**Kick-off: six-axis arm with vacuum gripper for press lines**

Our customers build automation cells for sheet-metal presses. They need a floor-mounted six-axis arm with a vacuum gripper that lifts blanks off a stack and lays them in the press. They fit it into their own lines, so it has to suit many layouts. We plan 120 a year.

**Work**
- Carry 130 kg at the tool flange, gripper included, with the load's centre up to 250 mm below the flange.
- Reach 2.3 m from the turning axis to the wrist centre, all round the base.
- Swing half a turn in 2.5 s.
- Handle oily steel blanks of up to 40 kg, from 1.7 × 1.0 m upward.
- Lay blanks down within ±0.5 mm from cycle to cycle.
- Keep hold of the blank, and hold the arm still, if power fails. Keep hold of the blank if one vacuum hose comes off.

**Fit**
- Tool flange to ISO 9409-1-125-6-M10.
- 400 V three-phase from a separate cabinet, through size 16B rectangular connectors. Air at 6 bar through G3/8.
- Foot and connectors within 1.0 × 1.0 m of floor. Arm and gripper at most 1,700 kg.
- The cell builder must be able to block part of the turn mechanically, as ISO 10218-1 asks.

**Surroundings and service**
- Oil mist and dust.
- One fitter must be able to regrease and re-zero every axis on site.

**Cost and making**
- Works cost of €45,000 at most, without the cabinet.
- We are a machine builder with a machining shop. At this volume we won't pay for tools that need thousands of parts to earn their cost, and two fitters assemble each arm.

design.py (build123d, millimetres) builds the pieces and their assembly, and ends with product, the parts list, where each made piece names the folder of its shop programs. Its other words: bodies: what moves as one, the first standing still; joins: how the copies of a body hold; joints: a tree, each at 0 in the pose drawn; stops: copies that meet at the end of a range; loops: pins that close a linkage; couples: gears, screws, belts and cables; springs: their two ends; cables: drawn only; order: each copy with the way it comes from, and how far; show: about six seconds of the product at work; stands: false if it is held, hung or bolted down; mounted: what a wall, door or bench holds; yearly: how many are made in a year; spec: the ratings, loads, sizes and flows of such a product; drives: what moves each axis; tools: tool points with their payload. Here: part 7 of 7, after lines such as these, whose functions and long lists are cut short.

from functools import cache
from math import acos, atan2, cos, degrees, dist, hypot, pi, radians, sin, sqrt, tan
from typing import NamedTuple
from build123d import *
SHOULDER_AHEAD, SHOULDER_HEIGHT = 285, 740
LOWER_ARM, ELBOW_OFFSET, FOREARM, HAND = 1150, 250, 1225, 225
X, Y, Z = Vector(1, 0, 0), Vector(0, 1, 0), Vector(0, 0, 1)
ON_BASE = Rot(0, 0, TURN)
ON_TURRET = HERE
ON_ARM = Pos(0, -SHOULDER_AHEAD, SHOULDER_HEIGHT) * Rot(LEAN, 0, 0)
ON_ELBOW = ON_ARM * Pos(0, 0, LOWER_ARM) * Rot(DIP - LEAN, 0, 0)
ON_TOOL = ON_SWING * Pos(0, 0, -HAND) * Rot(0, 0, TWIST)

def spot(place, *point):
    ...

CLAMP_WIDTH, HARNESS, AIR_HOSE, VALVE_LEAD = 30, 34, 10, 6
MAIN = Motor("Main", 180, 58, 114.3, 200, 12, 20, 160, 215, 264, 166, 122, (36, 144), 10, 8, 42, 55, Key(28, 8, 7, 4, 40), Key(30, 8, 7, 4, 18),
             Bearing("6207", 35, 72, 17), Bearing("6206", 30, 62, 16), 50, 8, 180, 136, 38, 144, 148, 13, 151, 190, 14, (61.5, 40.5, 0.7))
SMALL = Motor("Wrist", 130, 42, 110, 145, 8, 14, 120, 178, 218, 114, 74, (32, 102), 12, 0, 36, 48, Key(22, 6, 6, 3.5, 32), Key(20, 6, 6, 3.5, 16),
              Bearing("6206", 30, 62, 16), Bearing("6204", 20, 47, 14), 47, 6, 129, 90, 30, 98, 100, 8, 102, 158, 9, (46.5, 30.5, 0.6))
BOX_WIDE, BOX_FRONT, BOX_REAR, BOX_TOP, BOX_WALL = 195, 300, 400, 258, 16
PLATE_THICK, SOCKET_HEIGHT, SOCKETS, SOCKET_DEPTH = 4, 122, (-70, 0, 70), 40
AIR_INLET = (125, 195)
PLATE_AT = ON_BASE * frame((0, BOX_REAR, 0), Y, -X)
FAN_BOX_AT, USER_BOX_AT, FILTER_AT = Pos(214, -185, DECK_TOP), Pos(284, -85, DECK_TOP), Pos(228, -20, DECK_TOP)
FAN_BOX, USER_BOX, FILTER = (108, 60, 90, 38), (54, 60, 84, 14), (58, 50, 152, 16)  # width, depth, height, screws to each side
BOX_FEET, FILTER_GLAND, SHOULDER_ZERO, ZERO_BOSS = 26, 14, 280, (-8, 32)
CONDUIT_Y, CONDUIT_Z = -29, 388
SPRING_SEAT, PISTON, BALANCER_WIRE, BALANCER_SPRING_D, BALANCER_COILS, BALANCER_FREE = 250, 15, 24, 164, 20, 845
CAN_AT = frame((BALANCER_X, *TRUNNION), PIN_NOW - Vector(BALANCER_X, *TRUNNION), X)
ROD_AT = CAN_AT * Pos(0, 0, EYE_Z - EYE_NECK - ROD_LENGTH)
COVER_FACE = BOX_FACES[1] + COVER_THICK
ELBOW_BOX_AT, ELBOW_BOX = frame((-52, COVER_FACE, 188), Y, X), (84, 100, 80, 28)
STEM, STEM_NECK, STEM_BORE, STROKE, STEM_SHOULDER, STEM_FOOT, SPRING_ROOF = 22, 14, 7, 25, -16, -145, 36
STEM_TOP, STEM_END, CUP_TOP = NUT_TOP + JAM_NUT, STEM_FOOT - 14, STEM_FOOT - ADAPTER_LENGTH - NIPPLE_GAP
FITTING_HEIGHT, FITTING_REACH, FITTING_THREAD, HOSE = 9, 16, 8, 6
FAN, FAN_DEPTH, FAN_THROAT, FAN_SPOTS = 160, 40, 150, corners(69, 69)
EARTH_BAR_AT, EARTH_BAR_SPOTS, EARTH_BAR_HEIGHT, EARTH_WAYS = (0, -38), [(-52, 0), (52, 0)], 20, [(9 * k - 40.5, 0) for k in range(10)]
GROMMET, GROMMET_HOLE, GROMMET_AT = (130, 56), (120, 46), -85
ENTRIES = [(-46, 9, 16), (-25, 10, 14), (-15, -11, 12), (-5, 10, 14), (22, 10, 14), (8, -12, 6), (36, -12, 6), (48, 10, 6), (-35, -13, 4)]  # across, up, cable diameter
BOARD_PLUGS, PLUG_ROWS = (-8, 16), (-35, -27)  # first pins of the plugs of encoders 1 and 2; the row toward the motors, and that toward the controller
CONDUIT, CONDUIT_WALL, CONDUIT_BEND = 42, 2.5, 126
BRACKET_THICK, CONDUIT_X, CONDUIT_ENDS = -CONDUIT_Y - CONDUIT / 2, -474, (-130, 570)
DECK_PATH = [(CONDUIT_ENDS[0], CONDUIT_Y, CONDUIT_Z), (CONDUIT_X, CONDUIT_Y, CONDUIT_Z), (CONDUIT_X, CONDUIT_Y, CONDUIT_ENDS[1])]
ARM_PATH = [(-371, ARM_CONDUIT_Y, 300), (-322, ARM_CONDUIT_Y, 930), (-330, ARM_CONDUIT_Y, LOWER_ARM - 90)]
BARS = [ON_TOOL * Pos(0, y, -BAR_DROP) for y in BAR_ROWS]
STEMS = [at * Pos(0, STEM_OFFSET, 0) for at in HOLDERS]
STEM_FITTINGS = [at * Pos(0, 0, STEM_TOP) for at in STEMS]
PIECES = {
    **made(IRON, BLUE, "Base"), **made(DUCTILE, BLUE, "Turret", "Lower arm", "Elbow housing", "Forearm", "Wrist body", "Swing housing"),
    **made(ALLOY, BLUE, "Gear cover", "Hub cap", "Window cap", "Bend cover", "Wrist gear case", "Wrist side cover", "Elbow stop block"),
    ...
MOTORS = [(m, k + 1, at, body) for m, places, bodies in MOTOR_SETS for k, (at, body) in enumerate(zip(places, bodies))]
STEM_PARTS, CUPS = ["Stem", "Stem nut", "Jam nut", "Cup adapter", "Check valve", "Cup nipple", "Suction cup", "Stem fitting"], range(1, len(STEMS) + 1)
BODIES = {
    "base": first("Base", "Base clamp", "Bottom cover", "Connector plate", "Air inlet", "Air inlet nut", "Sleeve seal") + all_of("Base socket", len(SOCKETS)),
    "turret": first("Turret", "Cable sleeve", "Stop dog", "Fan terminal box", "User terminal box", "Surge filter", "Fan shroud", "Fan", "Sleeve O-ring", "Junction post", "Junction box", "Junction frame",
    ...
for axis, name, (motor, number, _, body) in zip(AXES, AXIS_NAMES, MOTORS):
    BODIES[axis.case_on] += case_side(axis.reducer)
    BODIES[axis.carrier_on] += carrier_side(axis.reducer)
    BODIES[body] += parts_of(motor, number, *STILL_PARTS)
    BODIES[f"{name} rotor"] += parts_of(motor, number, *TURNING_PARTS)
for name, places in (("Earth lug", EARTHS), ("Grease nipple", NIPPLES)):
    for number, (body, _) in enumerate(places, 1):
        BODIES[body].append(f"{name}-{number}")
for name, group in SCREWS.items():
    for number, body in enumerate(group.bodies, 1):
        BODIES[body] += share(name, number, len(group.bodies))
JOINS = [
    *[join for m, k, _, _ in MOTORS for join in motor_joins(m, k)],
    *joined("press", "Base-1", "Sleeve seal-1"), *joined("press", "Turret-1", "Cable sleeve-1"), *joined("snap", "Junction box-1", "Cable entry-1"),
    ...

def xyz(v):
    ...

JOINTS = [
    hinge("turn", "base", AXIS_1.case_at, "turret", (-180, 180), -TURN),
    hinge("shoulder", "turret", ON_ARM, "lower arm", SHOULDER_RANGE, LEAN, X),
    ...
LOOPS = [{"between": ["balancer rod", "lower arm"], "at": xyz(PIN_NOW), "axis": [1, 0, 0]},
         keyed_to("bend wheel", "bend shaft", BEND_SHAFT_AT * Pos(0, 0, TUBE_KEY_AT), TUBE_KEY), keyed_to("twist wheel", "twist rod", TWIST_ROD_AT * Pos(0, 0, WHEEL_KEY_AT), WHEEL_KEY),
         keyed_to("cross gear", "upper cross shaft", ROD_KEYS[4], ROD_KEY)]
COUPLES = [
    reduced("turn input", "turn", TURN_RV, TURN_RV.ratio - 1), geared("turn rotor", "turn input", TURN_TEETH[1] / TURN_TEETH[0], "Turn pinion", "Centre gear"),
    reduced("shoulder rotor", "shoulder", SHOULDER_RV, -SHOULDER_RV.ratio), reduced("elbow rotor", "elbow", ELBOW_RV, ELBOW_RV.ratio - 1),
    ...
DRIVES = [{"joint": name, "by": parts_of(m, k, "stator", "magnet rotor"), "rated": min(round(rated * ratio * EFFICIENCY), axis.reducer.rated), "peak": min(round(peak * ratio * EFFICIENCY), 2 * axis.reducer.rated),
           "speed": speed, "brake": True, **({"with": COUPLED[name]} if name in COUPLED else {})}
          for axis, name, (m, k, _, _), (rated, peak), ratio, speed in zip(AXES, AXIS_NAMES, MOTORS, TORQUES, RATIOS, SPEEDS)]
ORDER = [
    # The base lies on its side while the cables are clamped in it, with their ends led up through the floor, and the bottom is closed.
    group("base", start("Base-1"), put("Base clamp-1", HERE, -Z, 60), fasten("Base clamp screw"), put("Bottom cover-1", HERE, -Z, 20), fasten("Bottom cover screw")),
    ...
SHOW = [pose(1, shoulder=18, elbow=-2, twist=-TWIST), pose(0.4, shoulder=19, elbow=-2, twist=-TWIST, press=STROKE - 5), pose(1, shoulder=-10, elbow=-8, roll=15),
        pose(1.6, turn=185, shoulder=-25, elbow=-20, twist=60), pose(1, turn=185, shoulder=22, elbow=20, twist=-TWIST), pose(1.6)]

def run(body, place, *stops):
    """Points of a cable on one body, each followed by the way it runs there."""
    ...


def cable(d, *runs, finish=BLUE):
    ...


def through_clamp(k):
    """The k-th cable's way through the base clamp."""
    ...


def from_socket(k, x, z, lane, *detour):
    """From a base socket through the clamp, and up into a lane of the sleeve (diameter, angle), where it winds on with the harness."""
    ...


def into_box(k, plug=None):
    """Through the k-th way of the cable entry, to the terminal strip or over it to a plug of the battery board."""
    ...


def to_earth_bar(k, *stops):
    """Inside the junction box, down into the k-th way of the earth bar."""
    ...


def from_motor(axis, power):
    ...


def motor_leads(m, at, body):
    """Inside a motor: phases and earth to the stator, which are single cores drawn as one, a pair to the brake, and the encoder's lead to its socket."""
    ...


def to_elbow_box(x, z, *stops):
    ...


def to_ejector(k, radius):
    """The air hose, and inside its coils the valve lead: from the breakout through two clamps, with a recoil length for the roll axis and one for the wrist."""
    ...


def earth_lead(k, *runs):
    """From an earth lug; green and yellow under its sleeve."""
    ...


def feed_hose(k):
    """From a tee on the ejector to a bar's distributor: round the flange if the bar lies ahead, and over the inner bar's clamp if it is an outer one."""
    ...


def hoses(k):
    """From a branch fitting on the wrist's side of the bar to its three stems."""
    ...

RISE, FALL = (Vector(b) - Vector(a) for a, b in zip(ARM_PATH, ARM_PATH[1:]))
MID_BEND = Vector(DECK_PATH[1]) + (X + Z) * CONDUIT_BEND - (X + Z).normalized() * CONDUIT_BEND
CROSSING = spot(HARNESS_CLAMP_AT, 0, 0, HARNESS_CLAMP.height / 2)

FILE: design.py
CABLES = [
    cable(HARNESS, run("base", ON_BASE, (-SOCKETS[2], BOX_REAR + PLATE_THICK - SOCKET_DEPTH, SOCKET_HEIGHT - 34), (0, -0.45, -1)), through_clamp(0),
          run("base", ON_BASE, (-140, 144, 26), (-1, -0.18, 0), (-224, 44, 26), -Y, (-122, -58, 26), X, (-68, -42, 26), (1, 0.62, 0), (19, 12, 128), Z),
          run("turret", ON_TURRET, (12, -18, 286), Z, (-90, CONDUIT_Y, CONDUIT_Z), -X, (CONDUIT_X + CONDUIT_BEND, CONDUIT_Y, CONDUIT_Z), -X,
              MID_BEND, Z - X, (CONDUIT_X, CONDUIT_Y, CONDUIT_Z + CONDUIT_BEND), Z, DECK_PATH[2], Z),
          run("lower arm", ON_ARM, ARM_PATH[0], RISE, Vector(ARM_PATH[1]) - RISE * 0.11, RISE, Vector(ARM_PATH[1]) + FALL * 0.55, FALL, ARM_PATH[2], FALL, (-440, -10, LOWER_ARM + 70), (-0.6, 0.35, 0.7)),
          run("elbow housing", ON_ELBOW, (-485, -95, 215), (0.25, -0.85, 0.45), (-340, -195, 195), (1, -0.05, -0.3), CROSSING - X * 20, X, (ELBOW_BOX_AT.position.X - ELBOW_BOX[0] / 2, CROSSING.Y, CROSSING.Z), X)),
    cable(16, from_socket(4, -SOCKETS[0] + 4, SOCKET_HEIGHT - 30, (64, 96)), run("turret", ON_TURRET, (32, 5, 400), Z, (140, 26, 590), (1, 0.2, 0.2)), into_box(0)),
    cable(14, from_socket(3, -SOCKETS[0] - 12, SOCKET_HEIGHT - 14, (66, 127)), run("turret", ON_TURRET, (22, 24, 420), Z, (130, 48, 585), (1, 0.3, 0.3)), into_box(1)),
    cable(12, from_socket(2, 6, SOCKET_HEIGHT - 30, (70, 155), (-84, 78, 18), (-0.2, -1, 0)), run("turret", ON_TURRET, (2, 34, 460), Z, (75, 46, 535), (1, 0.05, 0.2), (150, 66, 558), (1, 0.3, 0.3)), into_box(2, (BOARD_PLUGS[0], PLUG_ROWS[1] + 3))),
    cable(6, from_socket(1, -10, SOCKET_HEIGHT - 30, (76, 177), (-40, 170, 28), (-0.7, -1, 0), (-112, 50, 15), -Y),
          run("turret", ON_TURRET, (-4, 37, 360), Z, (-8, 8, 425), (0.3, -1, 0.6), (50, -34, 425), (1, -0.3, -0.3), (150, -62, 395), X, (225, -72, 395), X), run("turret", USER_BOX_AT, (-USER_BOX[0] / 2, 10, 49), X)),
    cable(AIR_HOSE, run("base", PLATE_AT, (*AIR_INLET, -10), -Z, (AIR_INLET[0] - 30, AIR_INLET[1] - 25, -62), (-1, -1, 0), (SOCKETS[2], SOCKET_HEIGHT - 30, -52), -Y)),
    cable(10, run("base", PLATE_AT, (SOCKETS[1], SOCKET_HEIGHT + 10, PLATE_THICK - SOCKET_DEPTH), -Z, (SOCKETS[2] / 2, SOCKET_HEIGHT + 10, -71), X, (SOCKETS[2], SOCKET_HEIGHT + 10, PLATE_THICK - SOCKET_DEPTH), Z)),
    earth_lead(1, run("base", ON_BASE, (-SOCKETS[2] - 17, BOX_REAR - 25, SOCKET_HEIGHT - 25), X)),
    earth_lead(2, run("turret", ON_TURRET, (165, 150, 400), Z, (186, 62, 540), (0.3, -0.4, 1)),
               to_earth_bar(1, *[stop for z in (-8, 5) for stop in ((ENTRIES[8][0], GROMMET_AT + ENTRIES[8][1], z), Z)], (-35, -64, 50), Y)),
    earth_lead(3, to_earth_bar(5, (-27, -21, 23), Z, (-11, -29.5, 41), (1, -0.54, 0))),
    earth_lead(4, run("lower arm", ON_ARM, Vector(ARM_PATH[0]) + (17, 8, -22), -X)),
    earth_lead(5, run("elbow housing", ON_ELBOW, (-6, COVER_FACE + 35, 122), Y, (-30, COVER_FACE + 62, 138), (-0.5, 0, 1))),
    earth_lead(6, to_earth_bar(6, (-45, 80, 140), -Z, (-10, 0, 112), (0.5, -1, -0.3))),
    *[cable(4, to_earth_bar(k, (ENTRIES[entry][0], EARTH_BAR_AT[1] - 14, 46), (0, 1, -0.3))) for entry, k in ((0, 0), (1, 2), (3, 4), (4, 7), (7, 9))],  # the earth cores of four power cables and of the fan's
    cable(MAIN.cable, from_motor(1, True), run("turret", ON_TURRET, (60, 270, 660), X, (150, 180, 615), -Y), into_box(4)),
    cable(6, from_motor(1, False), run("turret", ON_TURRET, (60, 250, 690), X, (120, 205, 575), (0, -1, -0.6)), into_box(6, (BOARD_PLUGS[1] + 8, PLUG_ROWS[0]))),
    cable(MAIN.cable, from_motor(2, True), run("turret", ON_TURRET, (378, -108, 740), Y, (320, -55, 730), -X, (160, 20, 680), (-0.3, 1, -0.6)), into_box(3)),
    cable(6, from_motor(2, False), run("turret", ON_TURRET, (400, -160, 775), (0, 1, 0.5), (300, -90, 790), -X, (140, 60, 720), (-0.2, 0.6, -1), (150, 98, 600), (0.3, 0, -1)), into_box(5, (BOARD_PLUGS[0] + 8, PLUG_ROWS[0]))),
    cable(6, run("turret", FILTER_AT, (0, 0, FILTER[2] + FILTER_GLAND), Z), run("turret", ON_TURRET, (200, 50, 545), Y, (182, 138, 560), (0, 0.3, 1)), into_box(7)),
    cable(6, run("turret", FILTER_AT, (0, -FILTER[1] / 2, 60), -Y), run("turret", FAN_BOX_AT, (0, FAN_BOX[1] / 2, 60), -Y)),
    cable(6, run("turret", FAN_BOX_AT, (0, 0, FAN_BOX[2]), Z), run("turret", ON_TURRET, (240, -250, 560), (0, -1, 1), (215, -385, 618), -Y, (215, -411, 645), Z, (215, -411, SHOULDER_HEIGHT - FAN / 2), Z)),
    cable(MAIN.cable, from_motor(3, True), to_elbow_box(-75, 155, (190, 50, -128), Y, (130, 128, -80), (-1, 0, 1), (-40, 125, 70), Z)),
    cable(6, from_motor(3, False), to_elbow_box(-55, 150, (205, 50, -105), Y, (130, 116, -50), (-1, 0, 1), (-20, 116, 80), Z)),
    cable(SMALL.cable, from_motor(4, True), to_elbow_box(-80, 212, (10, -5, 430), Y, (-30, 75, 330), -Z, (-80, 20, 212), -Y)),
    cable(6, from_motor(4, False), to_elbow_box(-58, 228, (-62, 34, 270), -Z)),
    cable(SMALL.cable, from_motor(5, True), to_elbow_box(-28, 218, (172, 8, 245), Y, (70, 75, 240), -X)),
    cable(6, from_motor(5, False), to_elbow_box(-42, 228, (0, 34, 285), (-1, 0, -1))),
    cable(SMALL.cable, from_motor(6, True), to_elbow_box(-28, 160, (172, 8, 102), Y, (70, 75, 130), -X)),
    cable(6, from_motor(6, False), to_elbow_box(-42, 180, (15, 34, 178), -X)),
    *[lead for m, _, at, body in MOTORS for lead in motor_leads(m, at, body)],
    to_ejector(0, 36), to_ejector(1, 22),
    *[hose for k in range(len(BARS)) for hose in (feed_hose(k), *hoses(k))],
]

product = {
    "name": "Six-axis press-tending robot with destacking gripper",
    "yearly": 120,
    "pieces": PIECES,
    "bodies": BODIES,
    "joins": JOINS,
    "joints": JOINTS,
    "stops": [{"joint": f"stem {k}", "at": at, "between": [f"{part}-{k}", f"Stem guide-{k}"]} for k in CUPS for at, part in ((0, "Stem nut"), (STROKE, "Stem"))],
    "loops": LOOPS,
    "couples": COUPLES,
    "springs": [{"copy": "Balancer spring-1", "from": ["balancer rod", xyz(spot(ROD_AT, 0, 0, PISTON))], "to": ["balancer", xyz(spot(CAN_AT, 0, 0, SPRING_SEAT))]},
                *[{"copy": f"Stem spring-{k}", "from": [f"stem {k}", xyz(spot(at, 0, 0, STEM_SHOULDER))], "to": ["gripper", xyz(spot(at, 0, 0, SPRING_ROOF))]} for k, at in zip(CUPS, STEMS)]],
    "drives": DRIVES,
    "tools": [{"on": "Tool flange-1", "at": xyz(ON_TOOL.position), "payload_kg": 130}],  # gripper and blank together
    "cables": CABLES,
    "order": ORDER,
    "show": SHOW,
    "stands": False,
    "mounted": ["Base-1"],
    "spec": {"grams": 1520000,  # 1495 kg of arm, and an estimated 25 kg of gripper
             "volts": 400, "mates": [["Tool flange-1", "PCD 125"], ["Air inlet-1", "G3/8"]],
             "flows": [{"of": "air", "bar": 0.85, "in": xyz(spot(STEMS[0], 0, 0, CUP_TOP - 8)), "out": xyz(spot(STEM_FITTINGS[0], 1 - FITTING_REACH, 0, FITTING_HEIGHT)), "bore": 4}]},  # vacuum, from a cup to its hose
}
